**3.5 cc nitro engine with tuned pipe, for 1/8 off-road buggies**

**Who and why**
- Club and competition racers. They want a two-stroke glow engine, carburettor, manifold and tuned pipe as one matched set.
- 4,000 sets a year.

**Performance**
- Displacement within the 3.5 cc class limit.
- At least 1.6 kW.
- Runs from idle to 38,000 rpm, with 10 % overrun when the wheels leave the ground.
- Idle speed, and mixture at low, middle and full throttle, can be set from outside with a screwdriver. Settings must hold.

**Size and mass**
- Complete set: at most 470 g and 240 mm along the crank axis.
- Top at most 90 mm above the mounting plane. The cylinder head passes through a 62 mm opening in the body.

**Fits the car**
- Mounts: four M3 screws on 21 x 37 mm, reached from above with the engine complete.
- Crank nose: 7 mm collet seat, 1/4-28 UNF, 5 mm pilot, M3 thread in the end. The flywheel and clutch are 34 mm across and must turn freely.
- Glow plug M8 x 0.75 with conical seat.
- Air filter boot for a 15 mm spigot. Hose of 2.3 mm bore. The closed fuel tank accepts pressure.
- Throttle link for a 3.5 mm ball. The servo can push 50 N against either end of travel.
- The car has a 3 mm support wire for the pipe.

**Duty**
- Fuel: methanol with 20-30 % nitromethane and 8-12 % oil, which is the only lubricant.
- Dust, and landing knocks of 50 g. Exhaust joints reach about 200 °C.
- Owners change a worn piston, cylinder and rod with hand tools, leaving the crank and its bearings in place.

**Maker**
- A small-engine firm with CNC machining, grinding and assembly. Regular suppliers cover castings, forgings, sheet metal, plastics, rubber, heat treatment, plating, welding and standard parts.

The designer's answer:

**What the brief loads the engine with**

The overrun sets the design speed: 38,000 x 1.1, about 42,000 rpm. I assume a peak gas pressure of 62 bar. On a 16.3 mm bore that gives 6.2 N/mm² x 209 mm² = 1.3 kN. The 5.1 g piston pulls the other way at top centre: 0.0051 kg x 208,000 m/s² = 1.1 kN. The pin's 1 g brings that pull to 1.3 kN. The rod adds more, and compression presses back against it, least with the throttle shut. I size the crank train for 1.3 kN; the net pull at overrun is still to be worked out.

**Design decisions**

1. **Bore and stroke: 16.3 x 16.7 mm.** An 18 mm bore would need only 13.7 mm of stroke, but it raises the gas force by 22 %. A 15 mm bore needs 19.7 mm of stroke and a mean piston speed of 25 m/s at 38,000 rpm, against 21 m/s here. Measured at the mean of the tapered bore, 16.32 mm, the swept volume is 3.49 cc.

2. **A piston without a ring, in a tapered liner.** The exhaust port is 11.5 mm wide, a quarter of the bore's circumference. A ring would bulge into it unless a bridge split the port. Instead the brass liner narrows from 16.38 mm at the foot to 16.29 mm at the top, and meets the 16.30 mm piston at top centre. Pistons are graded and paired with liners to set the cold pinch. Electroless nickel gives the brass a hard running face.

3. **Ports that loop the charge.** The exhaust opens for 162 degrees and the transfers for 129, so burnt gas leaves first. Two transfers aim 25 degrees away from the exhaust, and a boost port rises opposite it. Three channels in the case wall feed them.

4. **Intake through the crankshaft.** A rotary valve behind the crank would add a driven part where the exhaust and rear cover sit. A window in the hollow 13.95 mm journal needs no extra piece and opens for about 196 degrees. The 10 mm passage leaves a 2 mm wall.

5. **An overhung crank that lets the rod come off.** The crankpin is supported at one end. Its bending stress is 1,300 N x 2.2 mm / 12.05 mm³ = 237 MPa, and the 0.5 mm root radius raises it about 1.8 times, to 430 MPa. The fatigue life of the case-hardened 16MnCr5 has yet to be worked out, with the net pull at overrun. The rear bearing carries 1,300 x 39/27 = 1.9 kN, so it is the larger: 14 x 25.4 x 6 against 7 x 19 x 6 mm in front. To unhook, the rod must move back 4.0 mm. It slides 2.4 mm on its pin, and with the liner out the piston can shift another 1.8 mm. The rear cover stands 0.3 mm behind the rod and keeps it on in service.

6. **Separate combustion button and cooling head.** The button carries the chamber, the squish band and the plug's cone. The piston clears it by 0.45 mm, and the compression ratio is about 10. The finned head bears only on the button, so its four M3 screws also clamp the shim and liner flange. Gas force adds at most 325 N a screw. Four leaning notches in the head let a ball-end driver reach the mount screws.

7. **A slide carburettor.** A rotating barrel would need a helix to move its low-speed needle. A slide carries the needle straight out of the jet as the servo pulls. Its 7.5 mm travel clears the 7.5 mm venturi. Main needle, jet, low-speed needle and idle screw give the four settings, each held by O-ring friction. A phenolic sleeve keeps case heat from the fuel. Pipe pressure feeds the closed tank.

8. **A pipe folded back beside the engine.** Laid out straight, engine, header and pipe would be about 364 mm long. A 180 degree bend brings the set to 212 mm. The pipe's axis lies 40.3 mm from the crank's, which leaves 4.1 mm beside a 34 mm clutch. From port to the middle of the reflecting cone is about 242 mm. At a sound speed of 550-600 m/s, the pulse returns as the port closes at 31,000-33,000 rpm.

9. **Push-on exhaust joints.** Silicone gaskets with two ribs, squeezed 23 %, seal behind a lip and allow some movement. Flanges have three holes each for springs. Two springs run from the engine socket to drilled ears on the crankcase, below its lowest rear fin, and three join manifold and pipe. At 50 g the 78 g of manifold and pipe pull with 0.078 kg x 490 m/s² = 38 N, and the gasket alone slips at about 12 N. Each spring therefore pulls 20 N with its hooks 18 mm apart, which gives 40 N at the engine. All five, about 2 g together, come in the box for the owner to hook on; the model leaves them out. A cross-drilled boss on the pipe's nose clamps the car's wire.

**How the pieces are made at 4,000 a year**

- **Crankcase, rear cover, carburettor body:** die-cast A380, which gives fins and lugs in one shot. They need draft, and stock where seats are machined.
- **Crankshaft:** turned, milled, case-hardened and ground. A relief ends the nose thread.
- **Rod:** milled from 7075-T6, with pressed phosphor-bronze bushes.
- **Piston:** high-silicon A390, turned, milled, reamed, ground and graded.
- **Liner:** turned from brass, ported, honed to its taper, then plated.
- **Button, head and small carburettor parts:** turned, then drilled, slotted or tapped. Threads get reliefs, and O-ring bores get lead-ins.
- **Pipe shells:** spun from 0.91 mm 5052 sheet, lapped at the seam and TIG welded.
- **Manifold:** bent 6063 tube with turned sockets welded on.
- **Gaskets and bellows:** moulded silicone.
- **Shim:** blanked copper.

**Bought parts:** bearings with C4 play, glow plug, pin clips, dowel, screws, O-rings and banjo washers, and stainless joint springs.

**Order of assembly**

1. Press the dowel and both bearings into the warm case. Slide the crankshaft in from the rear.
2. Press the bushes into the rod, and join rod and piston with the pin and two clips.
3. Lower them along the rear of the liner seat with the rod slid back, and hook the big end on the crankpin.
4. Add liner, shim, button, plug, cooling head and screws.
5. Fit the rear cover. Its screw pattern goes on one way only.
6. Build the carburettor on the bench, seat it in its socket, and draw the two retainer sleeves against its neck.
7. Weld and polish manifold and pipe, then push them on with their gaskets. The joint springs go in the box.

**Check against the brief**

| Target | Verdict |
|---|---|
| 3.5 cc limit | Met: 3.49 cc |
| 1.6 kW | To be tested |
| 38,000 rpm plus 10 % | Sized for 1.3 kN at 42,000 rpm; running not met until the crankpin's fatigue life and the piston's cold fit are worked out, then to be tested |
| Four settings from outside | Provided; holding under vibration to be tested |
| 470 g | Met: 420 g |
| 240 mm long | Met: 212 mm |
| 90 mm high | Met: 78 mm |
| 62 mm body opening | Met: 55.5 mm |
| Mounts, nose, plug, filter, hose, ball, wire | Met: made to suit the given sizes |
| Mount screws from above | Met, with a ball-end driver |
| 34 mm flywheel and clutch | Met: 4.1 mm clear |
| 50 N on the throttle | Guide screw 28 MPa in shear, against about 370 for class 8.8; ball stud 178 MPa in bending, against a yield of about 400 for cold-drawn 11SMnPb30; the idle screw's tip and the collar's and neck's grip to be tested |
| 50 g knocks | Socket weld about 24 MPa, against roughly 65 MPa, cold, beside a weld in the 6063 tube, whose strength at 200 °C must still be set against it; springs hold 40 N at the engine joint against a pull of 38 N; to be tested with springs and wire |
| Fuel, dust, 200 °C joints | To be tested |
| Piston, liner and rod change | Met: 4.2 mm of movement for the 4.0 mm needed |

**Weak spots, open until tested or changed**

- The piston runs hotter than the liner, which tightens its pinch toward full speed. Over 100 K the brass bore grows 0.033 mm. A piston of A380 would grow 0.036 mm; the A390 one grows 0.029 mm, but wears tools faster. Even so, its pinch tightens once its temperature rises over 14 % more than the liner's. Its cold fit is not settled: both temperatures have to be measured at full speed, and the fit worked out from them.
- Deep pin bosses make the piston heavier, and every gram loads the rod.
- The manifold's bend radius is only 1.4 tube diameters. The outer wall stretches about 7.9/22.5 = 35 %, and 6063-T6 breaks at about 12 %, so the tube must be bent annealed, over a mandrel, and hardened afterwards. Whether it bends without wrinkling or splitting is to be tested.
- Without springs and support wire, the manifold may slip on its gasket at about 15 g. The duty is 50 g, so the owner must fit both. The springs pull along the stub; the pipe hangs beside it, and the wire has to take the sideways load.
- The low-speed needle closes on a slender 1:20 taper and can wedge if forced. It needs a shoulder that stops it first, which the model lacks.

**Open points**

The model that follows does not have these yet, and they hold up the release:

- Cold fit of the A390 piston in its liner
- Proof of the crankpin's fatigue life, with the net pull at overrun
- Shoulder that stops the low-speed needle before its taper wedges

design.py (build123d, millimetres) builds the pieces and their assembly, and ends with product, the parts list, where each made piece names the folder of its shop programs. Its other words: bodies: what moves as one, the first standing still; joins: how the copies of a body hold; joints: a tree, each at 0 in the pose drawn; holds_by: the pair that keeps a setting, or hand, or load; flexible: thin and springy; stops: copies that meet at the end of a range; loops: pins that close a linkage; springs: their two ends; order: each copy with the way it comes from, and how far; show: about six seconds of the product at work; stands: false if it is held, hung or bolted down; mounted: what a wall, door or bench holds; part_of: the larger machine; yearly: how many are made in a year; spec: the ratings, loads, sizes and flows of such a product; aside: pushed off its place meanwhile. Part 1 of 2:

FILE: design.py
"""3.5 cc two-stroke glow engine with slide carburettor, manifold and tuned pipe."""
from functools import cache
from math import cos, radians, sin

from build123d import *


# Turned profiles are rows of (diameter, z); a third number rounds that corner.
# Engine sizes count from where the cylinder axis meets the crank axis; +x is the rear.

LEAD_IN = (0.7, 0.6)  # 30 degree chamfer where a seal or bearing enters a bore: wider by, deep

# Crank train
BORE, STROKE, ROD_LENGTH = 16.3, 16.7, 29
THROW = STROKE / 2
FRONT_BEARING, REAR_BEARING = (7, 19, 6), (14, 25.4, 6)  # bore, outside, width
NOSE_X, REAR_BEARING_X, WEB_X, WEB_D = -42, -15, -2.2, 26
FRONT_SEAT_X = NOSE_X + FRONT_BEARING[2]
REAR_SEAT_X = REAR_BEARING_X + REAR_BEARING[2]
CRANK_TIP, JOURNAL_D, PILOT_D = -70, 13.95, 4.98  # the pilot takes the clutch bell's 5 mm bearings
CRANKPIN_D, CRANKPIN_END, CRANKPIN_ROOT = 4.97, 2, 0.5
FRONT_JOURNAL, REAR_JOURNAL = FRONT_BEARING[0] - 0.01, REAR_BEARING[0] - 0.01  # slides in by hand; the flywheel nut clamps the front ring
NOSE_THREAD = (6.35, 25.4 / 28, -58, -52.6)  # 1/4-28 UNF for the flywheel nut
CRANK = [(4.4, CRANK_TIP), (PILOT_D, -69.7), (PILOT_D, -58), (6.35, -57.3), (6.35, -52.6), (5, -52.6), (5, -51), (6.35, -51),
         (FRONT_JOURNAL, -50.7), (FRONT_JOURNAL, FRONT_SEAT_X), (10, FRONT_SEAT_X), (10, -35.3), (13.35, -35.3), (JOURNAL_D, -35),
         (JOURNAL_D, REAR_BEARING_X), (REAR_JOURNAL, REAR_BEARING_X), (REAR_JOURNAL, REAR_SEAT_X), (16.5, REAR_SEAT_X), (16.5, -8.5),
         (WEB_D, -8.5), (WEB_D, WEB_X)]
CRANKPIN = [(CRANKPIN_D + 2 * CRANKPIN_ROOT + 0.2, WEB_X), (CRANKPIN_D, WEB_X, CRANKPIN_ROOT), (CRANKPIN_D, CRANKPIN_END)]
CLUTCH_HOLE = (3, 6, 8)  # thread, thread depth, drill depth
PASSAGE_D, PASSAGE_END = 10, -31
WINDOW_X, WINDOW_ANGLE, WINDOW_FLOOR, WINDOW_SLOT = -25.5, -41.5, 3.7, (11, 9.6)  # open for 196 degrees
FLANK_D, FLANK_AT, FLANK_ANGLE, FLANK_DEPTH = 19.05, 18.2, 58, 6.5  # balance cuts
ROD_W, SHANK_W, SHANK = 4, 3, (5.5, 24.5)
BIG_EYE, SMALL_EYE = (5, 6.4, 9.4, 0.35), (4, 5.2, 8.2, 0.1)  # pin, bush, outside, chamfer of the bore
OIL_HOLE, PRESS = 1, 0.02
PISTON = [(BORE, -10), (BORE, 5.7), (15.8, 5.7), (15.8, 6.2), (BORE, 6.2), (16.26, 7.5)]  # from the pin's axis; tapered at the hot crown
SKIRT_BORE, PISTON_SLOT, SKIRT_CUT = (14.5, -6), (6.8, 13, 2.6, 5), (-1.5, -6.8)  # the bosses reach 4 below the pin's hole
SLOT_X = 1  # the rod slides 2.4 rearward on its pin, so that it comes off the crankpin with the piston on it
PIN_D, PIN_BORE, PIN_LENGTH, PIN_FLOOR = 3.98, 2.2, 13.6, 5.2  # shut toward the exhaust port
CLIP_X, CLIP_GROOVE, CLIP_WIRE, CLIP_FREE, CLIP_ARC = 7.1, (4.3, 0.5), 0.35, 4.4, 290

# Cylinder
DECK, LINER_FOOT, LINER_TOP, LINER_SEAT, SHIM, SHIM_BORE = 45, 15.5, 47, 20, 0.3, BORE + 0.1
LINER_FLANGE, DOWEL_AT, DOWEL_NOTCH = 23.6, 12, 2.4
LINER = [(19.36, LINER_FOOT), (19.96, LINER_FOOT + 0.6), (19.96, DECK), (LINER_FLANGE, DECK), (LINER_FLANGE, LINER_TOP)]
LINER_BORE = [(18.4, LINER_FOOT), (16.38, LINER_FOOT + 1.5), (16.29, LINER_TOP)]  # as plated; the taper closes on the piston at top centre
PLATING = 0.01
PORT_FLOOR, PORT_CORNER = 28.1, 1.6
# Exhaust 162, transfers 129 degrees, aimed 25 degrees toward the boost side: angle, offset, width, top
PORTS = [(0, 0, 11.5, 34), (65, 3.2, 8, 31.9), (-65, -3.2, 8, 31.9)]
BOOST_PORT, BOOST_Z, BOOST_RISE = (7.5, 3.2), 28.6, 55
SPIGOT_H, BUTTON_D, BUTTON_H, BUTTON_BOSS = 2, 33, 5, 13
BUTTON = [(16.26, 0), (16.26, SPIGOT_H), (BUTTON_D, SPIGOT_H), (BUTTON_D, BUTTON_H), (BUTTON_BOSS, BUTTON_H), (BUTTON_BOSS, 12.2)]
BOWL = [(11.4, 0), (11.4, 3.4, 3.3), (4.6, 3.4)]  # compression ratio 10
PLUG_SEAT = [(4.6, 3.4), (7.25, 5.3), (7.25, 12.2)]  # 70 degree cone of the M8 x 0.75 glow plug
PLUG_THREAD = (8, 0.75, 12.2, 7.4)
SQUISH_Z = LINER_TOP + SHIM - SPIGOT_H
HEAD_SCREW_AT, HEAD_SCREW_HOLE = 13.5, 3.3

# Cooling head, from its underside
HEAD_Z, HEAD_H, HEAD_D, WELL_D, WELL_FLOOR = 45.5, 32.5, 55.5, 23, 9.5
HEAD = [(51, 0), (HEAD_D, 19, 60), (HEAD_D, HEAD_H - 0.3), (HEAD_D - 0.6, HEAD_H)]
HEAD_FIN, HEAD_GAP, HEAD_ROOTS = 1.4, 3, [37, 35, 29, 29, 29, 29, 37]
HEAD_GROOVES = [(d, HEAD_FIN + k * (HEAD_FIN + HEAD_GAP), HEAD_GAP) for k, d in enumerate(HEAD_ROOTS)]
WELL = [(WELL_D, WELL_FLOOR), (WELL_D, HEAD_H - 3), (33, HEAD_H)]
HEAD_RECESS = [(BUTTON_D + 0.1, 0), (BUTTON_D + 0.1, SQUISH_Z + BUTTON_H - HEAD_Z)]
HEAD_HOLE, SCREW_WELL, VENT_D = BUTTON_BOSS + 0.5, 5.8, 5
SCALLOP_D, SCALLOP_AT, SCALLOP_LEAN, SCALLOP_ANGLES = 7.938, 27.5, 9, (60, 120, 240, 300)  # lets a ball-end driver reach the mount screws

# Crankcase
DRAFT, STOCK = 1.5, 0.5
CASE_R, REAR_X, CHAMBER_D, CHAMBER_X, BARREL_D = 15.4, 15, 27, REAR_SEAT_X, 29
MOUNT, MOUNT_HOLE, LUG = (21, 37), 3.3, (13.5, 22, 3.2, 4.4)  # buggy engine mount 21 x 37; half length, reach, web, pads
FIN_TOP, FIN_PITCH, FIN_ROOT, FINS, FRONT_FINS, FIN_R = 41.5, 4, 2.2, 5, 2, 23
FIN_WIDTHS = [(10, 14.5), (23, 16.8), (FIN_TOP + 1, FIN_R)]  # z, half width
RIB_X, RIB_PITCH, RIBS = -32.5, 3, 4
COVER_EARS, COVER_HOLE, EAR_R = [(11.7, 11.7), (12.4, -11)], 2.8, 3  # y, z; the lower pair differs, so the cover fits one way only
COVER_SCREWS = [(-z, side * y) for y, z in COVER_EARS for side in (-1, 1)]
EXHAUST_Z, STUB_D, STUB_BORE, STUB_X, STUB_LENGTH = 24.5, 16, 13, 25.5, 10
STUB_ROOT = [(10, 26.6, 21), (24, EXHAUST_Z, STUB_D + 1.2)]  # x, z, diameter
STUB_GROOVE, STUB_FLOOR = (15.2, 3.15), 16  # the groove holds the gasket's bead
SPRING_EAR, SPRING_ANCHOR = (12.4, 14.6, 12, 24.3, 15.3), (13.2, 18.6, 1.8)  # x and z from and to, reach; the hole's y, z, diameter
DUCT, DUCT_Z, DUCT_FALL, DUCT_SPAN = (12, 6.4), 30.8, 17, (-4, 16)  # from the whole exhaust port down into the stub
DECK_TAP, COVER_TAP = (3, 0.5, DECK, 37.5, 36.5), (2.5, 0.45, REAR_X, 8.7, 7.9)  # size, pitch, mouth, thread's end, floor
LOWER_BORE, LOWER_BORE_X, LINER_FLOOR, DOWEL_D, DOWEL_FLOOR = (18.5, 9.5), 0.7, LINER_FOOT - 0.3, 2, 39.7
FRONT_SEAT, REAR_SEAT = FRONT_BEARING[1] - 0.02, REAR_BEARING[1] - 0.02  # fitted in the heated case, hence bearings with C4 play
FRONT_RELIEF, REAR_RELIEF, RELIEF, COVER_ROOM = 16.5, 22, 0.5, 15.6  # the shoulders touch the outer rings only
CHANNEL_D, GALLERY = 12, (6.5, 14, 20)
CHANNELS = [(90, 7, 8, 32), (270, 7, 8, 32), (180, 6.5, 14, 32)]  # angle, offset, floor, roof
CARB_X, CARB_LEAN, SOCKET_TOP, SOCKET_FLOOR, SOCKET_D, INTAKE_D = -22, 28, 21, 13, 14, 9
SOCKET_FACE_D = 21
RETAINER_AT, RETAINER_D, RETAINER_REACH, RETAINER_GAP = (8.6, 17.5), 5, 9.5, 0.8
RETAINER, RETAINER_HOLE = [(4.95, RETAINER_GAP), (4.95, RETAINER_REACH - 0.3), (4.4, RETAINER_REACH)], 2.7
COVER_T, COVER_RING_X, COVER_FLAT = 2.5, 12, (10.2, 8.7)
COVER = [(26.4, 2.3), (26.96, 2.6), (26.96, COVER_RING_X - 1), (24.6, COVER_RING_X - 1), (24.6, COVER_RING_X + 1),
         (26.96, COVER_RING_X + 1), (26.96, REAR_X)]

# Carburettor, from where throat and slide cross: z up the throat, y along the slide
SLIDE_AT, SLIDE_BORE, SLIDE_FLOOR, BODY_END, JET_END, THROAT_D = 29.5, 11, -5.5, 18, -18, 8
NECK_D, INSULATOR_D, INSULATOR_FLANGE = 12, 13.96, 0.7  # the insulator keeps the case's heat from the fuel
SHOULDER_Z, NECK_Z, TOWER_Z = SOCKET_TOP - SLIDE_AT + INSULATOR_FLANGE, SOCKET_FLOOR - SLIDE_AT + 0.1, 21
NECK = [(10.2, NECK_Z), (10.2, NECK_Z + 1.1), (NECK_D - 0.4, NECK_Z + 1.1), (NECK_D, NECK_Z + 1.5), (NECK_D, SHOULDER_Z)]
INSULATOR = [(INSULATOR_D, NECK_Z + 1.1), (INSULATOR_D, SHOULDER_Z - INSULATOR_FLANGE), (17, SHOULDER_Z - INSULATOR_FLANGE), (17, SHOULDER_Z)]
INSULATOR_BORE = NECK_D - 0.06
TOWER = [(15.5, 0), (15.5, 10.5), (16.6, 11.3), (16.6, 12.7), (14.4, 13.8), (14.4, 17.6), (15.5, 18.4), (15.5, TOWER_Z)]  # takes a 15 mm filter boot
CARB_FIN_Y, CARB_FIN_PITCH, CARB_FINS, BARREL_OD = -16.2, 2.3, 4, 15
VENTURI_SEAT, VENTURI_FLOOR = 12, 7
VENTURI = [(11.4, 7.2), (11.95, 7.6), (11.95, 11), (10.5, 11), (10.5, 12.3), (11.95, 12.3), (11.95, TOWER_Z), (15.5, TOWER_Z), (15.5, TOWER_Z + 1.3)]
VENTURI_BORE = [(7.5, 7.2), (7.5, 12, 15), (10, TOWER_Z), (13, TOWER_Z + 1.3)]
IDLE_Y, TRAVEL, SLIDE_LENGTH = -3.3, 7.5, 33.5
SLIDE = [(10.4, 0), (10.93, 0.3), (10.93, 26.5), (7.96, 26.5), (7.96, SLIDE_LENGTH - 0.3), (7.4, SLIDE_LENGTH)]
GLAND, SLIDE_THREAD = 5, (4, 0.5, 0, 12)  # every needle's O-ring runs in a 5 mm bore
GUIDE_Y, GUIDE_FACE, GUIDE_W, GUIDE_FLOOR = 9, 8.4, 2.4, 4.2
GUIDE_FROM = GUIDE_Y - IDLE_Y - TRAVEL + (GUIDE_W - 2) / 2
GUIDE_TO = GUIDE_Y - IDLE_Y + 1.5
LOW_NEEDLE = [(0.7, -2.6), (1.25, -2), (1.6, 5), (3.4, 5), (4, 5.3), (4, 11.5), (3.3, 11.5), (3.3, 14), (4.94, 14), (4.94, 27),
              (3.4, 27), (3.4, 28.3), (4.94, 28.3), (4.94, 31.5)]  # leaves 0.08 mm2 of the jet open at idle
BELLOWS_Y, BELLOWS_WALL = 11.1, 0.7
# The bellows' seat and bead are turned, so that no parting line crosses them
SPIGOT = [(19, 11), (13.4, 11), (13.4, 13.4), (14.4, 13.4), (14.4, 13.8), (13, 14.5), (13, BODY_END)]
BELLOWS = [(13, 0), (13, 1.8), (17.2, 3.3), (13.8, 5), (17.2, 6.7), (11.6, 8.4), (17.2, 10.1), (15.6, 11.6), (7.5, 12.3), (7.5, 14.4)]
COLLAR_Y, COLLAR_D, COLLAR_BORE, COLLAR_TURN, BALL_D, BALL_AT, STUD_D, STUD_LENGTH = 28, 12.4, 8, -67, 3.5, 9, 2, 4.9
STUD = [(STUD_D - 0.2, -STUD_LENGTH), (STUD_D + PRESS, 0.3 - STUD_LENGTH), (STUD_D + PRESS, 0)]
COLLAR_RING = [(11.6, -2.2), (COLLAR_D, -1.8), (COLLAR_D, 1.8), (11.6, 2.2)]
SLEEVE_SEAT, SLEEVE_D, SLEEVE_FLANGE, JET_GLAND = 8, 8.03, 1, 6
FEED_Z, FEED_GROOVE = 5, 7.2  # fuel runs round the sleeve to its cross hole, however it is turned
JET_SLEEVE = [(10.4, 0), (11, 0.3), (11, SLEEVE_FLANGE), (SLEEVE_D, SLEEVE_FLANGE), (SLEEVE_D, FEED_Z - 1), (FEED_GROOVE, FEED_Z - 1),
              (FEED_GROOVE, FEED_Z + 1), (SLEEVE_D, FEED_Z + 1), (SLEEVE_D, 12.9), (7.6, 13.4)]
JET_THREAD = (4, 0.5, 9.2, 13.4)
JET = [(5.94, 0.2), (5.94, 1.7), (4.4, 1.7), (4.4, 3), (5.94, 3), (5.94, 3.6), (4, 3.6), (4, 5.9), (5.94, 5.9), (5.94, 6.5), (4.4, 6.5),
       (4.4, 7.8), (5.94, 7.8), (5.94, 8.4), (3.3, 8.4), (3.3, 9.3), (4, 9.3), (4, 13), (3.4, 13.3), (2.5, 13.3), (2.5, 18)]
JET_BORE, JET_HOLE_Z, FUEL_HOLE = 1.5, 4.6, 1.2
NEEDLE_Y, NEEDLE_LEAN, NEEDLE_SEAT, WASHER, BANJO_W = JET_END - SLEEVE_FLANGE + FEED_Z, 33, 8.2, (5.1, 7.5, 0.5), 4
HOUSING_Z = NEEDLE_SEAT + BANJO_W + 2 * WASHER[2]
SPOT_FACE, HEX_AF, HEX_H, HOUSING_THREAD = 11.5, 7.938, 4, (5, 0.5, -8.7, -3.5)
HOUSING = [(4.4, -8.7), (5, -8.4), (5, -3.5), (4.3, -3.5), (4.3, -1.5), (5, -1.5), (5, 0), (9.2, 0), (9.2, HEX_H - 0.6), (7.2, HEX_H), (7.2, 14)]
HOUSING_BORES = [(GLAND, 7.2), (2.5, 0.8), (1.9, -4.3), (FUEL_HOLE, -10)]  # drill, down to z
HOUSING_TAP, HOUSING_HOLE_Z = (3, 0.5, 7.2, 1.6), -2.5
MAIN_NEEDLE = [(0.6, -6.5), (1.4, -2.5), (1.4, 3.2), (2.4, 3.2), (3, 3.5), (3, 7.8), (2.3, 7.8), (2.3, 8.8), (4.94, 8.8), (4.94, 9.6),
               (3.4, 9.6), (3.4, 10.9), (4.94, 10.9), (4.94, 13.5)]  # two turns open
MAIN_THREAD, LOW_THREAD, JET_MALE, IDLE_MALE = (3, 0.5, 3.2, 7.8), (4, 0.5, 5, 11.5), (4, 0.5, 13.3, 9.3), (3, 0.5, 5.3, 9)
BANJO_D, BANJO_BORE, HOSE_BORE = 8.6, 5.1, 1.5
BARB = [(3.2, 0), (3.2, 9), (3.8, 9), (3.8, 9.6), (3, 12.5)]  # for silicone fuel hose of 2.3 mm bore
IDLE_X, IDLE_LEAN, IDLE_FACE, IDLE_GLAND, IDLE_THREAD = 4.2, 30, 13, 9.3, (3, 0.5, 9.3, 4.3)
IDLE_SCREW = [(1.5, 0.45), (2.4, 5.3), (3, 5.6), (3, 9), (2.3, 9), (2.3, 10), (4.94, 10), (4.94, 10.6), (3.4, 10.6),
              (3.4, 11.9), (4.94, 11.9), (4.94, 14.2)]
SLOT = (1.2, 0.9)  # screwdriver slots

# Exhaust
TUBE_D, TUBE_WALL, BEND_R, BEND_X, BEND_DROP = 15.875, 1, 22.5, 41.5, 27
GASKET_LIP, GASKET_SLEEVE, GASKET_RIB, SOCKET_DEPTH, TUBE_SEAT = 3.5, 17.4, 20.2, 6.8, 16.1
GASKET = [(22.6, 0), (23.4, 0.5), (23.4, GASKET_LIP - 0.5), (22.6, GASKET_LIP), (GASKET_SLEEVE, GASKET_LIP),
          *[(d, z + dz) for z in (6, 9) for d, dz in ((GASKET_SLEEVE, -1), (GASKET_RIB, -0.7), (GASKET_RIB, 0.7), (GASKET_SLEEVE, 1))]]
GASKET_BORE = [(14.6, 0), (14.6, GASKET_LIP - 0.5), (15.5, GASKET_LIP - 0.5), (15.5, STUB_LENGTH)]
SOCKET_BORE = [(20.7, 0), (19.2, 1), (19.2, SOCKET_DEPTH)]
SOCKET_RECESS = (19.6, 1.5, 6.5)  # the gasket's two ribs seal here, behind a lip
FLANGE_D, SPRING_HOLES = 27, (11.8, 1.1)  # for the joint springs that come in the box
ENGINE_SOCKET = [(FLANGE_D, 0), (FLANGE_D, 1.5), (21.5, 1.5), (21.5, 8.5, 2), (17.5, 10)]
PIPE_SOCKET = [(22, 0), (22, 11), (FLANGE_D, 11), (FLANGE_D, 12.5)]
INLET_X, INLET_SEAT = 18, (19.3, -2.5)
INLET = [(20.8, -7), (20.8, -2, 2), (FLANGE_D, -2), (FLANGE_D, 0), (STUB_GROOVE[0], 0), STUB_GROOVE, (STUB_D, STUB_GROOVE[1]),
         (STUB_D, STUB_LENGTH - 0.5), (STUB_D - 0.6, STUB_LENGTH)]
TUBE_START, TUBE_END = STUB_X + GASKET_LIP + SOCKET_DEPTH, INLET_X + GASKET_LIP + SOCKET_DEPTH + 2
SHEET, PIPE_NOSE_X, REFLECTOR_X = 0.91, -131.5, -116.5
DIFFUSER = [(STUB_BORE, 0), (17.2, 0, 1.9), (17.2, 5.5, 15), (23, 29, 80), (34.4, 54, 60), (34.4, 86)]  # inside of the shell
NOSE_SHELL = [(6.1, 0), (25, 0, 2.5), (32.6, 16, 60), (36.5, 36, 120), (36.5, 64)]
REFLECTOR = [(0, 0), (9, 0, 2), (32.3, 40, 8), (32.3, 49)]
REFLECTOR_HOLES = (24, 5)  # z, diameter
BELLY_R, DIFFUSER_X = DIFFUSER[-1][0] / 2 + SHEET, INLET_X + INLET_SEAT[1] - SHEET
OUTLET_X, OUTLET_DROP, OUTLET_RAKE, OUTLET = -113, 23, 18, (10.5, 8.7, 15, 38.5)  # outside, bore, from, to
BOSS = [(10.2, -8), (11, -7.6), (11, -0.3, 1.5), (14.4, -0.3), (14.4, 0), (6, 0), (6, 2)]
WIRE_Z, WIRE_HOLE, WIRE_TURN, WIRE_TAP = -4.5, 3.2, 30, (4, 0.7, 5.5, -1.5, -2.7)
FITTING_X, FITTING, NIPPLE_Z, NIPPLE_AF = -53.5, (8, 7, 8.3), 5.3, 5  # length, width, height
NIPPLE_TAP, NIPPLE_THREAD, TAPPING_D, TAPPING_AT = (3.5, 0.6, 4, -1.5, -2.4), (3.5, 0.6, -4.6, -0.9), 1.8, 1.8
NIPPLE = [(2.9, -4.6), (3.5, -4.3), (3.5, -0.9), (2.7, -0.9), (2.7, 0), (5.8, 0), (5.8, 1.5), (3, 1.5), (3, 4), (3.8, 4), (3.8, 4.5), (3, 7)]

# Places
PIPE_Y, PIPE_Z = -2 * BEND_R * cos(radians(BEND_DROP)), EXHAUST_Z - 2 * BEND_R * sin(radians(BEND_DROP))
ALONG_X, ALONG_Y, OVER = Rot(0, 90, 0), Rot(-90, 0, 0), Rot(180, 0, 0)
SOCKET_AXIS = Pos(CARB_X, 0, 0) * Rot(0, -CARB_LEAN, 0)
RETAINER_AXIS = SOCKET_AXIS * Pos(RETAINER_AT[0], 0, RETAINER_AT[1]) * ALONG_Y
NEEDLE_AXIS = Pos(0, NEEDLE_Y, 0) * Rot(0, NEEDLE_LEAN, 0)

IDLE_AXIS = Pos(IDLE_X, IDLE_Y, 0) * Rot(0, 0, IDLE_LEAN) * Rot(90, 0, 0)
WINDOW_AXIS = Rot(0, 0, WINDOW_ANGLE) * Pos(0, 0, WINDOW_X) * ALONG_X
GUIDE_AXIS = Pos(0, GUIDE_Y, 0) * ALONG_X
DUCT_AXIS = Pos(LINER_SEAT / 2, 0, DUCT_Z) * Rot(0, 90 + DUCT_FALL, 0)
PORT_AXES = [Rot(0, 0, angle) * Pos(0, offset, (PORT_FLOOR + top) / 2) * ALONG_X for angle, offset, _, top in PORTS]
BOOST_AXIS = Pos(-BORE / 2, 0, BOOST_Z) * Rot(0, -90 - BOOST_RISE, 0)
OUTLET_AXIS = Pos(0, 0, OUTLET_X - PIPE_NOSE_X) * Rot(0, 90 - OUTLET_RAKE, 0)
UP = (Align.CENTER, Align.CENTER, Align.MIN)
DOWN = (Align.CENTER, Align.CENTER, Align.MAX)

def contour(rows):
    """The line through the rows, in the XZ plane."""
    line = Wire.make_polygon([(d / 2, 0, z) for d, z, *_ in rows], close=False)
    for d, z, radius in (row for row in rows if len(row) == 3):
        line = line.fillet_2d(radius, [line.vertices().sort_by_distance((d / 2, 0, z))[0]])
    return line


def turned(rows):
    """All that lies between the rows and the Z axis."""
    (d0, z0, *_), (d1, z1, *_) = rows[0], rows[-1]
    back = Wire.make_polygon([(d1 / 2, 0, z1), (0, 0, z1), (0, 0, z0), (d0 / 2, 0, z0)], close=False)
    return Solid.revolve(Face(Wire(contour(rows).edges() + back.edges())), 360, Axis.Z)


def rod(d, z0, z1):
    return turned([(d, z0), (d, z1)])


def drilled(d, top, floor):
    """A drilled hole along Z, with its 118 degree point beyond the floor."""
    point = 0.3 * d if floor > top else -0.3 * d
    return turned([(d, top), (d, floor), (0.01, floor + point)])


def lead_in(d, face, inward=-1):
    """The rows of the chamfer at a bore's mouth."""
    return [(d + LEAD_IN[0], face), (d, face + inward * LEAD_IN[1])]


def tapped(d, pitch, top, thread_end, floor):
    return rod(d, top, thread_end) + drilled(d - pitch, top, floor)


def shell(rows, wall):
    """A round shell of even wall, outside the rows."""
    inside = contour(rows)
    outside = max((inside.offset_2d(wall, side=s, closed=False) for s in (Side.LEFT, Side.RIGHT)), key=lambda w: w.bounding_box().max.X)
    ends = [Edge.make_line(p, min(outside @ 0, outside @ 1, key=lambda q: (q - p).length)) for p in (inside @ 0, inside @ 1)]
    return Solid.revolve(Face(Wire(inside.edges() + outside.edges() + ends)), 360, Axis.Z)


def drafted(x0, x1, z0, z1, reach, corner=0, along=Axis.Z, draft=DRAFT):
    """A block that tapers both ways from the parting plane y = 0."""
    with BuildPart() as block:
        with BuildSketch(Plane.XZ), Locations(((x0 + x1) / 2, (z0 + z1) / 2)):
            Rectangle(x1 - x0, z1 - z0)
        extrude(amount=reach, both=True, taper=draft)
        if corner:
            ends = block.edges().group_by(Axis.Y)
            fillet((ends[0] + ends[-1]).filter_by(along), corner)
    return block.part


def slotted(rows, end):
    """A turned screw with a driver slot in its first (0) or last (-1) face."""
    with BuildPart() as screw:
        add(turned(rows))
        with Locations((0, 0, rows[end][1])):
            Box(10, SLOT[0], 2 * SLOT[1], mode=Mode.SUBTRACT)
    return screw.part


def ring(bore, outside, z0, z1):
    return rod(outside, z0, z1) - rod(bore, z0, z1)


@cache
def case_casting():
    """The outside of the die casting, with stock on the faces that are machined."""
    rear, nose, deck = REAR_X + STOCK, NOSE_X - STOCK, DECK + STOCK
    half, reach, web, pad = LUG
    with BuildPart() as fins:
        add([drafted(-FIN_R - 2, FIN_R + 2 if k < FINS else -7, z - FIN_ROOT, z, FIN_R + 1, draft=1)
             for k in range(FINS + FRONT_FINS) for z in [FIN_TOP - k * FIN_PITCH]])
        for z, width in FIN_WIDTHS:
            with BuildSketch(Plane.XY.offset(z)):
                Ellipse(FIN_R + 0.2, width)
        loft(ruled=True, mode=Mode.INTERSECT)
    with BuildPart() as ribs:
        add([drafted(x, x + 1.5, -16, 16, 16, draft=1) for k in range(RIBS) for x in [RIB_X + (k + 0.5) * RIB_PITCH]])
        add(drafted(RIB_X - 1, -14, -0.5, 1.5, 16))
        add(ALONG_X * turned([(22.6, RIB_X - 0.5), (30, -15)]), mode=Mode.INTERSECT)
    with BuildPart() as root:  # carries the exhaust duct
        for x, z, d in STUB_ROOT:
            with BuildSketch(Plane.YZ.offset(x)), Locations((0, z)):
                Circle(d / 2 - 0.1)
        loft()
    with BuildPart() as casting:
        add([ALONG_X * turned([(21.6, nose), (22.6, -33.2), (19, -32.6), (19, -19), (28.4, -18.6, 1), (2 * CASE_R, -11),
                               (2 * CASE_R, rear), (25, rear + 0.4)]),  # nose and crank chamber
             turned([(BARREL_D - 4, 6), (BARREL_D, 12), (BARREL_D, FIN_TOP - 1.2), (BUTTON_D, FIN_TOP - 0.8), (BUTTON_D, deck)]),  # barrel
             drafted(-12.9, 12.9, 32.7, FIN_TOP - 1, 12.6),  # columns of the head screws
             drafted(-10, 9.5, 2, 23.1, 16, corner=3), drafted(5.7, 8.3, 2.2, 22.9, 16.8, corner=0.7),  # cheeks over the transfer channels
             drafted(-half - 0.4, half + 0.4, -1, web + 0.5, reach - 0.6, corner=1.5),  # lugs
             *[drafted(x - 3.7, x + 3.7, -1.1, pad + 0.5, reach, corner=2.5) for x in (-MOUNT[0] / 2, MOUNT[0] / 2)],
             *[drafted(6, rear + 0.3, z - EAR_R - 0.4, z + EAR_R + 0.4, y + EAR_R, EAR_R - 0.2, Axis.X) for y, z in COVER_EARS],  # ears for the cover
             Pos(0, 0, EXHAUST_Z) * ALONG_X * rod(STUB_D + 1.2, 0, STUB_X + STUB_LENGTH + STOCK),
             SOCKET_AXIS * turned([(13.4, 2), (13.4, 9.5, 2), (19.2, 11.3, 1.5), (19.2, SOCKET_TOP + 0.3), (8, SOCKET_TOP + 1.3)]),
             drafted(-24, -12, 8, 16, 3),  # ties the socket to the barrel
             drafted(*SPRING_EAR, draft=1),  # ears for the joint springs
             RETAINER_AXIS * turned([(8, -RETAINER_REACH), (8.8, 0), (8, RETAINER_REACH)])])
        add([fins.part, ribs.part, root.part])
        with BuildSketch(Plane.XZ.offset(15.6), Plane.XZ.offset(-16.6)), Locations((-0.8, 13.5)):  # name panels
            RectangleRounded(12, 13, 1.5)
        extrude(amount=1, dir=(0, -1, 0), mode=Mode.SUBTRACT)
    return casting.part


@cache
def make_crankcase():
    with BuildPart() as case:
        add(case_casting())
        cuts = [
            Pos(REAR_X, 0, COVER_ROOM) * Box(6, 40, 40, align=(Align.MIN, Align.CENTER, Align.MAX), mode=Mode.PRIVATE),  # cover face
            ALONG_X * rod(30, NOSE_X - 1, NOSE_X),
            rod(40, DECK, DECK + 1),
            SOCKET_AXIS * rod(SOCKET_FACE_D, SOCKET_TOP, SOCKET_TOP + 10),
            # bearing seats, journal and crank chamber
            ALONG_X * turned([*lead_in(FRONT_SEAT, NOSE_X, 1), (FRONT_SEAT, FRONT_SEAT_X), (FRONT_RELIEF, FRONT_SEAT_X), (FRONT_RELIEF, FRONT_SEAT_X + RELIEF),
                              (REAR_BEARING[0], FRONT_SEAT_X + RELIEF), (REAR_BEARING[0], REAR_BEARING_X - RELIEF),
                              (REAR_RELIEF, REAR_BEARING_X - RELIEF), (REAR_RELIEF, REAR_BEARING_X), (REAR_SEAT, REAR_BEARING_X),
                              (REAR_SEAT, CHAMBER_X), (CHAMBER_D, CHAMBER_X), *lead_in(CHAMBER_D, REAR_X)[::-1]]),
            rod(LINER_SEAT, LINER_FLOOR, DECK),
            Pos(LOWER_BORE_X, 0, 0) * rod(*LOWER_BORE, LINER_FLOOR),
            *[Rot(0, 0, angle) * Pos(offset, 0, 0) * rod(CHANNEL_D, floor, roof) for angle, offset, floor, roof in CHANNELS],
            Pos(0, 0, EXHAUST_Z) * ALONG_X * drilled(STUB_BORE, STUB_X + STUB_LENGTH, STUB_FLOOR),
            Pos(STUB_X, 0, EXHAUST_Z) * ALONG_X * (rod(20, 0, 12) - rod(STUB_GROOVE[0], 0, STUB_GROOVE[1]) - rod(STUB_D, STUB_GROOVE[1], STUB_LENGTH)),
            SOCKET_AXIS * turned([(INTAKE_D, 3), (INTAKE_D, SOCKET_FLOOR), (SOCKET_D, SOCKET_FLOOR), (SOCKET_D, SOCKET_TOP)]),
            RETAINER_AXIS * rod(RETAINER_D, -RETAINER_REACH, RETAINER_REACH),
            *[Pos(0, y, SPRING_ANCHOR[1]) * ALONG_X * rod(SPRING_ANCHOR[2], SPRING_EAR[0] - 1, SPRING_EAR[1] + 1)
              for y in (-SPRING_ANCHOR[0], SPRING_ANCHOR[0])],
            Pos(-DOWEL_AT, 0, 0) * drilled(DOWEL_D, DECK, DOWEL_FLOOR)]
        add(cuts, mode=Mode.SUBTRACT)
        with BuildSketch(Plane(DUCT_AXIS).offset(DUCT_SPAN[0])):
            SlotOverall(*DUCT, rotation=90)
        extrude(amount=DUCT_SPAN[1] - DUCT_SPAN[0], mode=Mode.SUBTRACT)
        offset, floor, roof = GALLERY  # feeds the boost channel
        with BuildSketch(Plane.XY.offset(floor)):
            Circle(offset + CHANNEL_D / 2)
            split(bisect_by=Plane.YZ, keep=Keep.BOTTOM)
        extrude(amount=roof - floor, mode=Mode.SUBTRACT)
        with PolarLocations(HEAD_SCREW_AT, 4, 45):
            add(tapped(*DECK_TAP), mode=Mode.SUBTRACT)
        with Locations(ALONG_X), Locations(*COVER_SCREWS):
            add(tapped(*COVER_TAP), mode=Mode.SUBTRACT)
        with Locations((0, -CASE_R - 5.1, 0), (0, CASE_R + 5.1, 0)):  # mounting faces
            Box(40, 10, 3, align=DOWN, mode=Mode.SUBTRACT)
        with GridLocations(*MOUNT, 2, 2):
            add(rod(MOUNT_HOLE, -1, LUG[3] + 1), mode=Mode.SUBTRACT)
    return case.part


def make_crankshaft():
    with BuildPart() as crank:
        add(turned(CRANK))
        add(Pos(THROW, 0, 0) * turned([(CRANKPIN[0][0], WEB_X - 1), *CRANKPIN]))
        with Locations((0, 0, WEB_X)), PolarLocations(FLANK_AT, 2, -FLANK_ANGLE, 4 * FLANK_ANGLE):
            Cylinder(FLANK_D / 2, FLANK_DEPTH, align=DOWN, mode=Mode.SUBTRACT)
        add(drilled(PASSAGE_D, WEB_X, PASSAGE_END), mode=Mode.SUBTRACT)
        d, thread, depth = CLUTCH_HOLE
        add(tapped(d, 0.5, CRANK_TIP, CRANK_TIP + thread, CRANK_TIP + depth), mode=Mode.SUBTRACT)
        window = Plane(WINDOW_AXIS)
        with BuildSketch(window):
            SlotOverall(*WINDOW_SLOT)
        extrude(amount=8, mode=Mode.SUBTRACT)
        with Locations(window.offset(WINDOW_FLOOR)):
            Box(WINDOW_SLOT[0], 16, 5, align=UP, mode=Mode.SUBTRACT)
    return crank.part


@cache
def rod_outline():
    with BuildSketch() as outline:
        Polygon((0, -2.6), (ROD_LENGTH, -2.1), (ROD_LENGTH, 2.1), (0, 2.6), align=None)
        Circle(BIG_EYE[2] / 2)
        with Locations((ROD_LENGTH, 0)):
            Circle(SMALL_EYE[2] / 2)
        fillet(outline.vertices().filter_by(lambda v: 0 < v.X < ROD_LENGTH and abs(v.Y) > 1), 4)
    return outline.sketch


def make_connecting_rod():
    with BuildPart() as conrod:
        extrude(rod_outline(), ROD_W / 2, both=True)
        with Locations(*[(sum(SHANK) / 2, 0, z) for z in (-ROD_W / 2, ROD_W / 2)]):
            Box(SHANK[1] - SHANK[0], 12, ROD_W - SHANK_W, mode=Mode.SUBTRACT)
        for x, eye, way in ((0, BIG_EYE, -1), (ROD_LENGTH, SMALL_EYE, 1)):
            with Locations((x, 0, 0)):
                Hole(eye[1] / 2)
                add(ALONG_X * rod(OIL_HOLE, 0, 5 * way), mode=Mode.SUBTRACT)
    return conrod.part


def bush_profile(eye):
    return [(eye[1] - 0.2, -ROD_W / 2), (eye[1] + PRESS, -ROD_W / 2 + 0.4), (eye[1] + PRESS, ROD_W / 2)]


def make_bush(eye):
    with BuildPart() as bush:
        add(turned(bush_profile(eye)))
        Hole(eye[0] / 2)
        chamfer(bush.edges().group_by(Axis.Z)[0].sort_by(SortBy.RADIUS)[0], eye[3])
        add(ALONG_X * rod(OIL_HOLE, 0, 5), mode=Mode.SUBTRACT)
    return bush.part


def make_big_end_bush():
    return make_bush(BIG_EYE)


def make_small_end_bush():
    return make_bush(SMALL_EYE)


def make_piston():
    foot = PISTON[0][1]
    with BuildPart() as piston:
        add(turned(PISTON))
        add(rod(SKIRT_BORE[0], foot, SKIRT_BORE[1]), mode=Mode.SUBTRACT)
        with BuildSketch(Plane.XY.offset(foot)), Locations((SLOT_X, 0)):
            RectangleRounded(*PISTON_SLOT[:3])
        extrude(amount=PISTON_SLOT[3] - foot, mode=Mode.SUBTRACT)
        with Locations((SKIRT_CUT[0], 0, SKIRT_CUT[1])):  # clears the crank web
            Box(10, 20, 5, align=(Align.MAX, Align.CENTER, Align.MAX), mode=Mode.SUBTRACT)
        with Locations(ALONG_X):
            Hole(SMALL_EYE[0] / 2)
            with Locations((0, 0, -CLIP_X), (0, 0, CLIP_X)):
                Cylinder(CLIP_GROOVE[0] / 2, CLIP_GROOVE[1], mode=Mode.SUBTRACT)
    return piston.part


def make_piston_pin():
    with BuildPart() as pin:
        Cylinder(PIN_D / 2, PIN_LENGTH)
        add(drilled(PIN_BORE, -PIN_LENGTH / 2, PIN_FLOOR), mode=Mode.SUBTRACT)
    return pin.part


def make_liner():
    with BuildPart() as liner:
        add(turned(LINER))
        add(turned(LINER_BORE), mode=Mode.SUBTRACT)
        for axis, (*_, width, top) in zip(PORT_AXES, PORTS):
            with BuildSketch(Plane(axis)):
                RectangleRounded(top - PORT_FLOOR, width, PORT_CORNER)
            extrude(amount=12, mode=Mode.SUBTRACT)
        with BuildSketch(Plane(BOOST_AXIS)):
            SlotOverall(*BOOST_PORT, rotation=90)
        extrude(amount=7, both=True, mode=Mode.SUBTRACT)
        add(Pos(-DOWEL_AT, 0, 0) * rod(DOWEL_NOTCH, DECK, LINER_TOP), mode=Mode.SUBTRACT)
    return liner.part


def make_head_shim():
    return ring(SHIM_BORE, LINER_FLANGE, 0, SHIM)


def make_head_button():
    with BuildPart() as button:
        add(turned(BUTTON))
        for cut in (turned(BOWL), turned(PLUG_SEAT), rod(PLUG_THREAD[0], *PLUG_THREAD[2:])):
            add(cut, mode=Mode.SUBTRACT)
        with PolarLocations(HEAD_SCREW_AT, 4, 45):
            Hole(HEAD_SCREW_HOLE / 2)
    return button.part


def make_cooling_head():
    with BuildPart() as head:
        add(turned(HEAD))
        for angle in SCALLOP_ANGLES:
            add(Rot(0, 0, angle) * Pos(SCALLOP_AT, 0, 0) * Rot(0, SCALLOP_LEAN, 0) * rod(SCALLOP_D, -2, HEAD_H + 2), mode=Mode.SUBTRACT)
        add(turned(WELL), mode=Mode.SUBTRACT)
        add(turned(HEAD_RECESS), mode=Mode.SUBTRACT)
        Hole(HEAD_HOLE / 2)
        with PolarLocations(HEAD_SCREW_AT, 4, 45):
            add(rod(SCREW_WELL, WELL_FLOOR, HEAD_H), mode=Mode.SUBTRACT)
            add(rod(HEAD_SCREW_HOLE, 0, WELL_FLOOR), mode=Mode.SUBTRACT)
        with Locations((0, 0, HEAD_H)), PolarLocations(HEAD_SCREW_AT, 2):
            Hole(VENT_D / 2, HEAD_H - WELL_FLOOR)
        for root, z, width in HEAD_GROOVES:
            add(ring(root, HEAD_D + 2, z, z + width), mode=Mode.SUBTRACT)
    return head.part


def cover_flat():
    """Room for the piston's skirt."""
    return Pos(-COVER_FLAT[0], 0, COVER_FLAT[1]) * Rot(0, -2, 0) * Solid.make_box(6, 30, 9, Plane((-6, -15, -9)))


@cache
def cover_casting():
    top = REAR_X + COVER_T
    with BuildPart() as hollow:
        add(turned([(17.8, 4.7), (19.8, 5.7), (21.4, top + 3)]))
        split(bisect_by=Plane((-7.6, 0, 5.4), z_dir=(1, 0, 0.05)))
    with BuildPart() as casting:
        with BuildSketch(Plane.XY.offset(REAR_X - STOCK)) as flange:
            Circle(15.2)
            with Locations(*COVER_SCREWS):
                Circle(EAR_R)
            fillet(flange.vertices().filter_by(lambda v: 2 < abs(v.X) < 15 and abs(v.X ** 2 + v.Y ** 2 - 15.2 ** 2) < 0.1), 2)
        extrude(amount=COVER_T + STOCK)
        add(turned([(27.5, COVER[0][1] - STOCK), (28.2, REAR_X)]))
        add(turned([(25.6, top), (25.4, top + 2.5)]))
        add(hollow.part, mode=Mode.SUBTRACT)
        add(cover_flat(), mode=Mode.SUBTRACT)
    return casting.part


def make_rear_cover():
    with BuildPart() as cover:
        add(cover_casting())
        add(rod(45, 0, REAR_X) - turned(COVER), mode=Mode.SUBTRACT)
        with Locations(*COVER_SCREWS):
            Hole(COVER_HOLE / 2)
    return cover.part

@cache
def carb_casting():
    """The outside of the die casting, with stock on the faces that are machined."""
    fins = [row for k in range(CARB_FINS) for y in [CARB_FIN_Y + k * CARB_FIN_PITCH]
            for row in ((BARREL_OD, y), (12.4, y + 0.2), (12.4, y + 1.2), (BARREL_OD, y + 1.4))]
    barrel = [(12, JET_END), (BARREL_OD, JET_END + 1.2), *fins, (BARREL_OD, 14.3), (14, 14.8), (14, BODY_END)]
    with BuildPart() as web:  # carries the idle boss
        with BuildSketch(Plane.YZ), Locations((-10, 0)):
            Rectangle(14, 7.4)
        extrude(amount=11, taper=1.5)
        split(bisect_by=Plane(IDLE_AXIS * Rot(0, -90, 0)))
        split(bisect_by=Plane(IDLE_AXIS * Pos(0, 0, IDLE_FACE)), keep=Keep.BOTTOM)
    with BuildPart() as pad:  # carries the needle boss
        with BuildSketch(Plane.YZ), Locations((NEEDLE_Y, 6.5)):
            Rectangle(8, 6)
        extrude(amount=5.2, both=True, taper=2)
        split(bisect_by=Plane(NEEDLE_AXIS * Rot(0, -90, 0)))
        split(bisect_by=Plane(NEEDLE_AXIS * Pos(0, 0, NEEDLE_SEAT + STOCK)), keep=Keep.BOTTOM)
        split(bisect_by=Plane((0, 0, 9.5), z_dir=(1, 0, -0.6)))
    with BuildPart() as casting:
        add(ALONG_Y * turned(barrel))
        add(turned([(NECK_D + 0.9, NECK_Z - STOCK), (NECK_D + 0.9, SHOULDER_Z - STOCK), (17, SHOULDER_Z - STOCK + 0.1), (17, SHOULDER_Z + 1.3), (15.5, SHOULDER_Z + 2.3),
                    *TOWER[1:-1], (TOWER[-1][0], TOWER_Z + STOCK)]))
        add(NEEDLE_AXIS * turned([(7.9, 0), (7.7, NEEDLE_SEAT + STOCK)]))
        add(IDLE_AXIS * rod(6.8, 0, IDLE_FACE))
        add([web.part, pad.part])
        add(GUIDE_AXIS * turned([(5, 0), (4.2, GUIDE_FACE)]))
    return casting.part


def make_carburettor_body():
    with BuildPart() as body:
        add(carb_casting())
        cuts = [
            rod(20, NECK_Z - 1, SHOULDER_Z) - turned(NECK),
            rod(20, TOWER_Z, TOWER_Z + 1),
            turned([(THROAT_D, NECK_Z - 1), (THROAT_D, VENTURI_FLOOR), (VENTURI_SEAT, VENTURI_FLOOR), *lead_in(VENTURI_SEAT, TOWER_Z)[::-1]]),
            ALONG_Y * turned([(SLEEVE_SEAT, JET_END), (SLEEVE_SEAT, SLIDE_FLOOR), (SLIDE_BORE, SLIDE_FLOOR), (SLIDE_BORE, BODY_END)]),
            ALONG_Y * (rod(SPIGOT[0][0], SPIGOT[0][1], BODY_END) - turned(SPIGOT[1:])),
            NEEDLE_AXIS * turned([(HOUSING_THREAD[0], 2), (HOUSING_THREAD[0], NEEDLE_SEAT), (SPOT_FACE, NEEDLE_SEAT), (SPOT_FACE, NEEDLE_SEAT + 5)]),
            IDLE_AXIS * drilled(GLAND, IDLE_FACE + 1, IDLE_GLAND),
            IDLE_AXIS * turned(lead_in(GLAND, IDLE_FACE)),
            IDLE_AXIS * tapped(*IDLE_THREAD, 0.5),
            GUIDE_AXIS * rod(2, 0, GUIDE_FACE)]
        for cut in cuts:
            add(cut, mode=Mode.SUBTRACT)
    return body.part


def make_insulator():
    with BuildPart() as insulator:
        add(turned(INSULATOR))
        Hole(INSULATOR_BORE / 2)
    return insulator.part


def make_retainer(hole):
    """A sleeve with a scallop that bears on the carburettor's neck."""
    with BuildPart() as sleeve:
        add(turned(RETAINER))
        Hole(hole / 2)
        with Locations((-RETAINER_AT[0], 0, 0)):
            Cylinder(INSULATOR_D / 2, 6, rotation=(90, 0, 0), mode=Mode.SUBTRACT)
    return sleeve.part


def make_retainer_sleeve():
    return make_retainer(RETAINER_HOLE)


def make_retainer_nut():
    return make_retainer(2.5)


def make_venturi():
    with BuildPart() as venturi:
        add(turned(VENTURI))
        add(turned(VENTURI_BORE), mode=Mode.SUBTRACT)
    return venturi.part


def make_slide():
    with BuildPart() as slide:
        add(turned(SLIDE))
        Hole(SLIDE_THREAD[0] / 2)
        add(drilled(GLAND, SLIDE_LENGTH, SLIDE_THREAD[3]), mode=Mode.SUBTRACT)
        add(turned(lead_in(GLAND, SLIDE_LENGTH)), mode=Mode.SUBTRACT)
        with BuildSketch(Plane.YZ.offset(GUIDE_FLOOR)), Locations((0, (GUIDE_FROM + GUIDE_TO) / 2)):
            SlotCenterToCenter(GUIDE_TO - GUIDE_FROM, GUIDE_W, rotation=90)
        extrude(amount=2, mode=Mode.SUBTRACT)
    return slide.part


def make_low_speed_needle():
    return slotted(LOW_NEEDLE, -1)


def make_main_needle():
    return slotted(MAIN_NEEDLE, -1)


def make_idle_screw():
    return slotted(IDLE_SCREW, -1)


def make_jet():
    with BuildPart() as jet:
        add(slotted(JET, 0))
        add(drilled(JET_BORE, JET[-1][1], JET_HOLE_Z - 0.7), mode=Mode.SUBTRACT)
        with Locations((0, 0, JET_HOLE_Z)):
            Cylinder(FUEL_HOLE / 2, 8, rotation=(0, 90, 0), mode=Mode.SUBTRACT)
    return jet.part


def make_jet_sleeve():
    with BuildPart() as sleeve:
        add(turned(JET_SLEEVE))
        Hole(JET_THREAD[0] / 2)
        add(turned([*lead_in(JET_GLAND, 0, 1), (JET_GLAND, JET_THREAD[2])]), mode=Mode.SUBTRACT)
        with Locations((0, 0, FEED_Z)):
            Cylinder(FUEL_HOLE / 2, 10, rotation=(0, 90, 0), mode=Mode.SUBTRACT)
    return sleeve.part


def make_needle_housing():
    with BuildPart() as housing:
        with BuildSketch(Plane.XY.offset(HOUSING[0][1])):
            RegularPolygon(HEX_AF / 2, 6, major_radius=False)
        extrude(amount=30)
        add(turned(HOUSING), mode=Mode.INTERSECT)
        for d, floor in HOUSING_BORES:
            add(drilled(d, HOUSING[-1][1], floor), mode=Mode.SUBTRACT)
        add(rod(HOUSING_TAP[0], *HOUSING_TAP[2:]), mode=Mode.SUBTRACT)
        add(turned(lead_in(GLAND, HOUSING[-1][1])), mode=Mode.SUBTRACT)
        with Locations((0, 0, HOUSING_HOLE_Z)):
            Cylinder(FUEL_HOLE / 2, 6, rotation=(0, 90, 0), mode=Mode.SUBTRACT)
    return housing.part


def make_banjo():
    with BuildPart() as banjo:
        Sphere(BANJO_D / 2)
        add(turned(BARB))
        Box(BANJO_W, 10, 30, mode=Mode.INTERSECT)
        Cylinder(BANJO_BORE / 2, BANJO_W, rotation=(0, 90, 0), mode=Mode.SUBTRACT)
        add(drilled(HOSE_BORE, BARB[-1][1], 1), mode=Mode.SUBTRACT)
    return banjo.part


def make_bellows():
    return shell(BELLOWS, BELLOWS_WALL)


def make_ball_collar():
    with BuildPart() as collar:
        add(turned(COLLAR_RING))
        Hole(COLLAR_BORE / 2)
        add(ALONG_X * rod(2, 0, COLLAR_D), mode=Mode.SUBTRACT)
        add(ALONG_Y * rod(STUD_D, -COLLAR_D, 0), mode=Mode.SUBTRACT)
    return collar.part


def make_ball_stud():
    with BuildPart() as stud:
        Sphere(BALL_D / 2)
        add(turned(STUD))
    return stud.part


def make_gasket():
    with BuildPart() as gasket:
        add(turned(GASKET))
        add(turned(GASKET_BORE), mode=Mode.SUBTRACT)
    return gasket.part


def make_socket(rows):
    with BuildPart() as socket:
        add(turned(rows))
        Hole(TUBE_SEAT / 2)
        add([turned(SOCKET_BORE), rod(*SOCKET_RECESS)], mode=Mode.SUBTRACT)
        with PolarLocations(SPRING_HOLES[0], 3):
            Hole(SPRING_HOLES[1] / 2)
    return socket.part


def make_engine_socket():
    return make_socket(ENGINE_SOCKET)


def make_pipe_socket():
    return make_socket(PIPE_SOCKET)


def make_manifold_tube():
    with BuildPart() as tube:
        with BuildLine():
            Line((TUBE_START, 0), (BEND_X, 0))
            CenterArc((BEND_X, BEND_R), BEND_R, -90, 180)
            Line((BEND_X, 2 * BEND_R), (TUBE_END, 2 * BEND_R))
        with BuildSketch(Plane.YZ.offset(TUBE_START)):
            Circle(TUBE_D / 2)
            Circle(TUBE_D / 2 - TUBE_WALL, mode=Mode.SUBTRACT)
        sweep()
    return tube.part


def make_pipe_inlet():
    with BuildPart() as inlet:
        add(turned(INLET))
        Hole(STUB_BORE / 2)
        add(rod(INLET_SEAT[0], INLET[0][1], INLET_SEAT[1]), mode=Mode.SUBTRACT)
        with PolarLocations(SPRING_HOLES[0], 3):
            Hole(SPRING_HOLES[1] / 2)
    return inlet.part


def make_diffuser():
    with BuildPart() as diffuser:
        add(shell(DIFFUSER, SHEET))
        add(Pos(0, 0, DIFFUSER_X - FITTING_X - TAPPING_AT) * ALONG_X * rod(TAPPING_D, 0, 25), mode=Mode.SUBTRACT)
    return diffuser.part


def make_nose_shell():
    with BuildPart() as nose:
        add(shell(NOSE_SHELL, SHEET))
        add(OUTLET_AXIS * rod(OUTLET[0] + 0.1, 0, 25), mode=Mode.SUBTRACT)
    return nose.part


def make_reflector():
    with BuildPart() as cone:
        add(shell(REFLECTOR, SHEET))
        with Locations((0, 0, REFLECTOR_HOLES[0])), PolarLocations(0, 2, 0, 180):
            Cylinder(REFLECTOR_HOLES[1] / 2, 40, rotation=(0, 90, 0), mode=Mode.SUBTRACT)
    return cone.part


def make_outlet_tube():
    return ring(OUTLET[1], OUTLET[0], *OUTLET[2:])


def make_nose_boss():
    with BuildPart() as boss:
        add(turned(BOSS))
        with Locations((0, 0, WIRE_Z)):
            Cylinder(WIRE_HOLE / 2, 14, rotation=(0, 90, 0), mode=Mode.SUBTRACT)
            add(Rot(90, 0, 0) * tapped(*WIRE_TAP), mode=Mode.SUBTRACT)
    return boss.part


@cache
def fitting_outline():
    with BuildSketch() as outline:
        with Locations((0, BELLY_R + FITTING[2] / 2 - 1)):
            Rectangle(FITTING[1], FITTING[2] + 2)
        fillet(outline.vertices().group_by(Axis.Y)[-1], 2.5)
        Circle(BELLY_R, mode=Mode.SUBTRACT)
    return outline.sketch


def make_pressure_fitting():
    half = FITTING[0] / 2
    with BuildPart() as fitting:
        extrude(fitting_outline(), half, both=True)
        add(Pos(0, BELLY_R + NIPPLE_Z, 0) * tapped(*NIPPLE_TAP), mode=Mode.SUBTRACT)
        add(Pos(0, 0, -TAPPING_AT) * ALONG_Y * drilled(TAPPING_D, 0, BELLY_R + NIPPLE_Z), mode=Mode.SUBTRACT)
    return fitting.part


def make_nipple():
    with BuildPart() as nipple:
        with BuildSketch(Plane.XY.offset(NIPPLE[0][1])):
            RegularPolygon(NIPPLE_AF / 2, 6, major_radius=False)
        extrude(amount=15)
        add(turned(NIPPLE), mode=Mode.INTERSECT)
        Hole(HOSE_BORE / 2)
    return nipple.part


# Bought parts
def cap_screw(d, length):
    head, key = {2: (3.8, 1.5), 2.5: (4.5, 2), 3: (5.5, 2.5)}[d]
    with BuildPart() as screw:
        add(turned([(0.76 * d, -length), (d, 0.12 * d - length), (d, 0), (head, 0), (head, 0.9 * d), (0.91 * head, d)]))
        with BuildSketch(Plane.XY.offset(d)):
            RegularPolygon(key / 2, 6, major_radius=False)
        extrude(amount=-0.55 * d, mode=Mode.SUBTRACT)
    return screw.part


def set_screw():
    with BuildPart() as screw:
        add(turned([(3.1, -4), (4, -3.5), (4, 0)]))
        with BuildSketch():
            RegularPolygon(1, 6, major_radius=False)
        extrude(amount=-1.5, mode=Mode.SUBTRACT)
    return screw.part


def o_ring(bore, cord):
    return Solid.make_torus((bore + cord) / 2, cord / 2)


def pin_clip():
    """Drawn free: it springs out against its groove, and pliers take it by the tang."""
    r = (CLIP_FREE - CLIP_WIRE) / 2
    with BuildPart() as clip:
        Torus(r, CLIP_WIRE / 2, major_angle=CLIP_ARC, align=None)
        add(Rot(0, 0, 6) * ALONG_X * rod(0.9 * CLIP_WIRE, 0.5, r))
    return clip.part


def glow_plug():
    with BuildPart() as plug:
        add(turned([(4.6, 0), (7, 1.72), (7, 5.3), (8, 5.3), (8, 9.3), (5, 9.3), (5, 13), (2.5, 13), (2.5, 15.5), (3, 15.5), (3, 17)]))
        with BuildSketch(Plane.XY.offset(9.3)):
            RegularPolygon(4, 6, major_radius=False)
        extrude(amount=3)
        add(rod(2.6, 0, 3.5), mode=Mode.SUBTRACT)  # the coil's cavity
    return plug.part


ENGINE = Pos(0, 0, CASE_R)
AXIAL = ENGINE * ALONG_X
CARB = ENGINE * SOCKET_AXIS * Pos(0, 0, SLIDE_AT)
NEEDLE = CARB * NEEDLE_AXIS
HOUSING_AT = NEEDLE * Pos(0, 0, HOUSING_Z)
JET_AT = CARB * Pos(0, JET_END - SLEEVE_FLANGE, 0) * ALONG_Y
SLIDE_PLACE = CARB * Pos(0, IDLE_Y, 0) * ALONG_Y
COLLAR = CARB * Pos(0, COLLAR_Y, 0) * ALONG_Y * Rot(0, 0, COLLAR_TURN)
BIG_END, SMALL_END = ENGINE * Pos(0, 0, -THROW), ENGINE * Pos(0, 0, ROD_LENGTH - THROW)
STUB = ENGINE * Pos(STUB_X, 0, EXHAUST_Z) * ALONG_X
PIPE = ENGINE * Pos(0, PIPE_Y, PIPE_Z) * ALONG_X  # z runs along x, +x points down
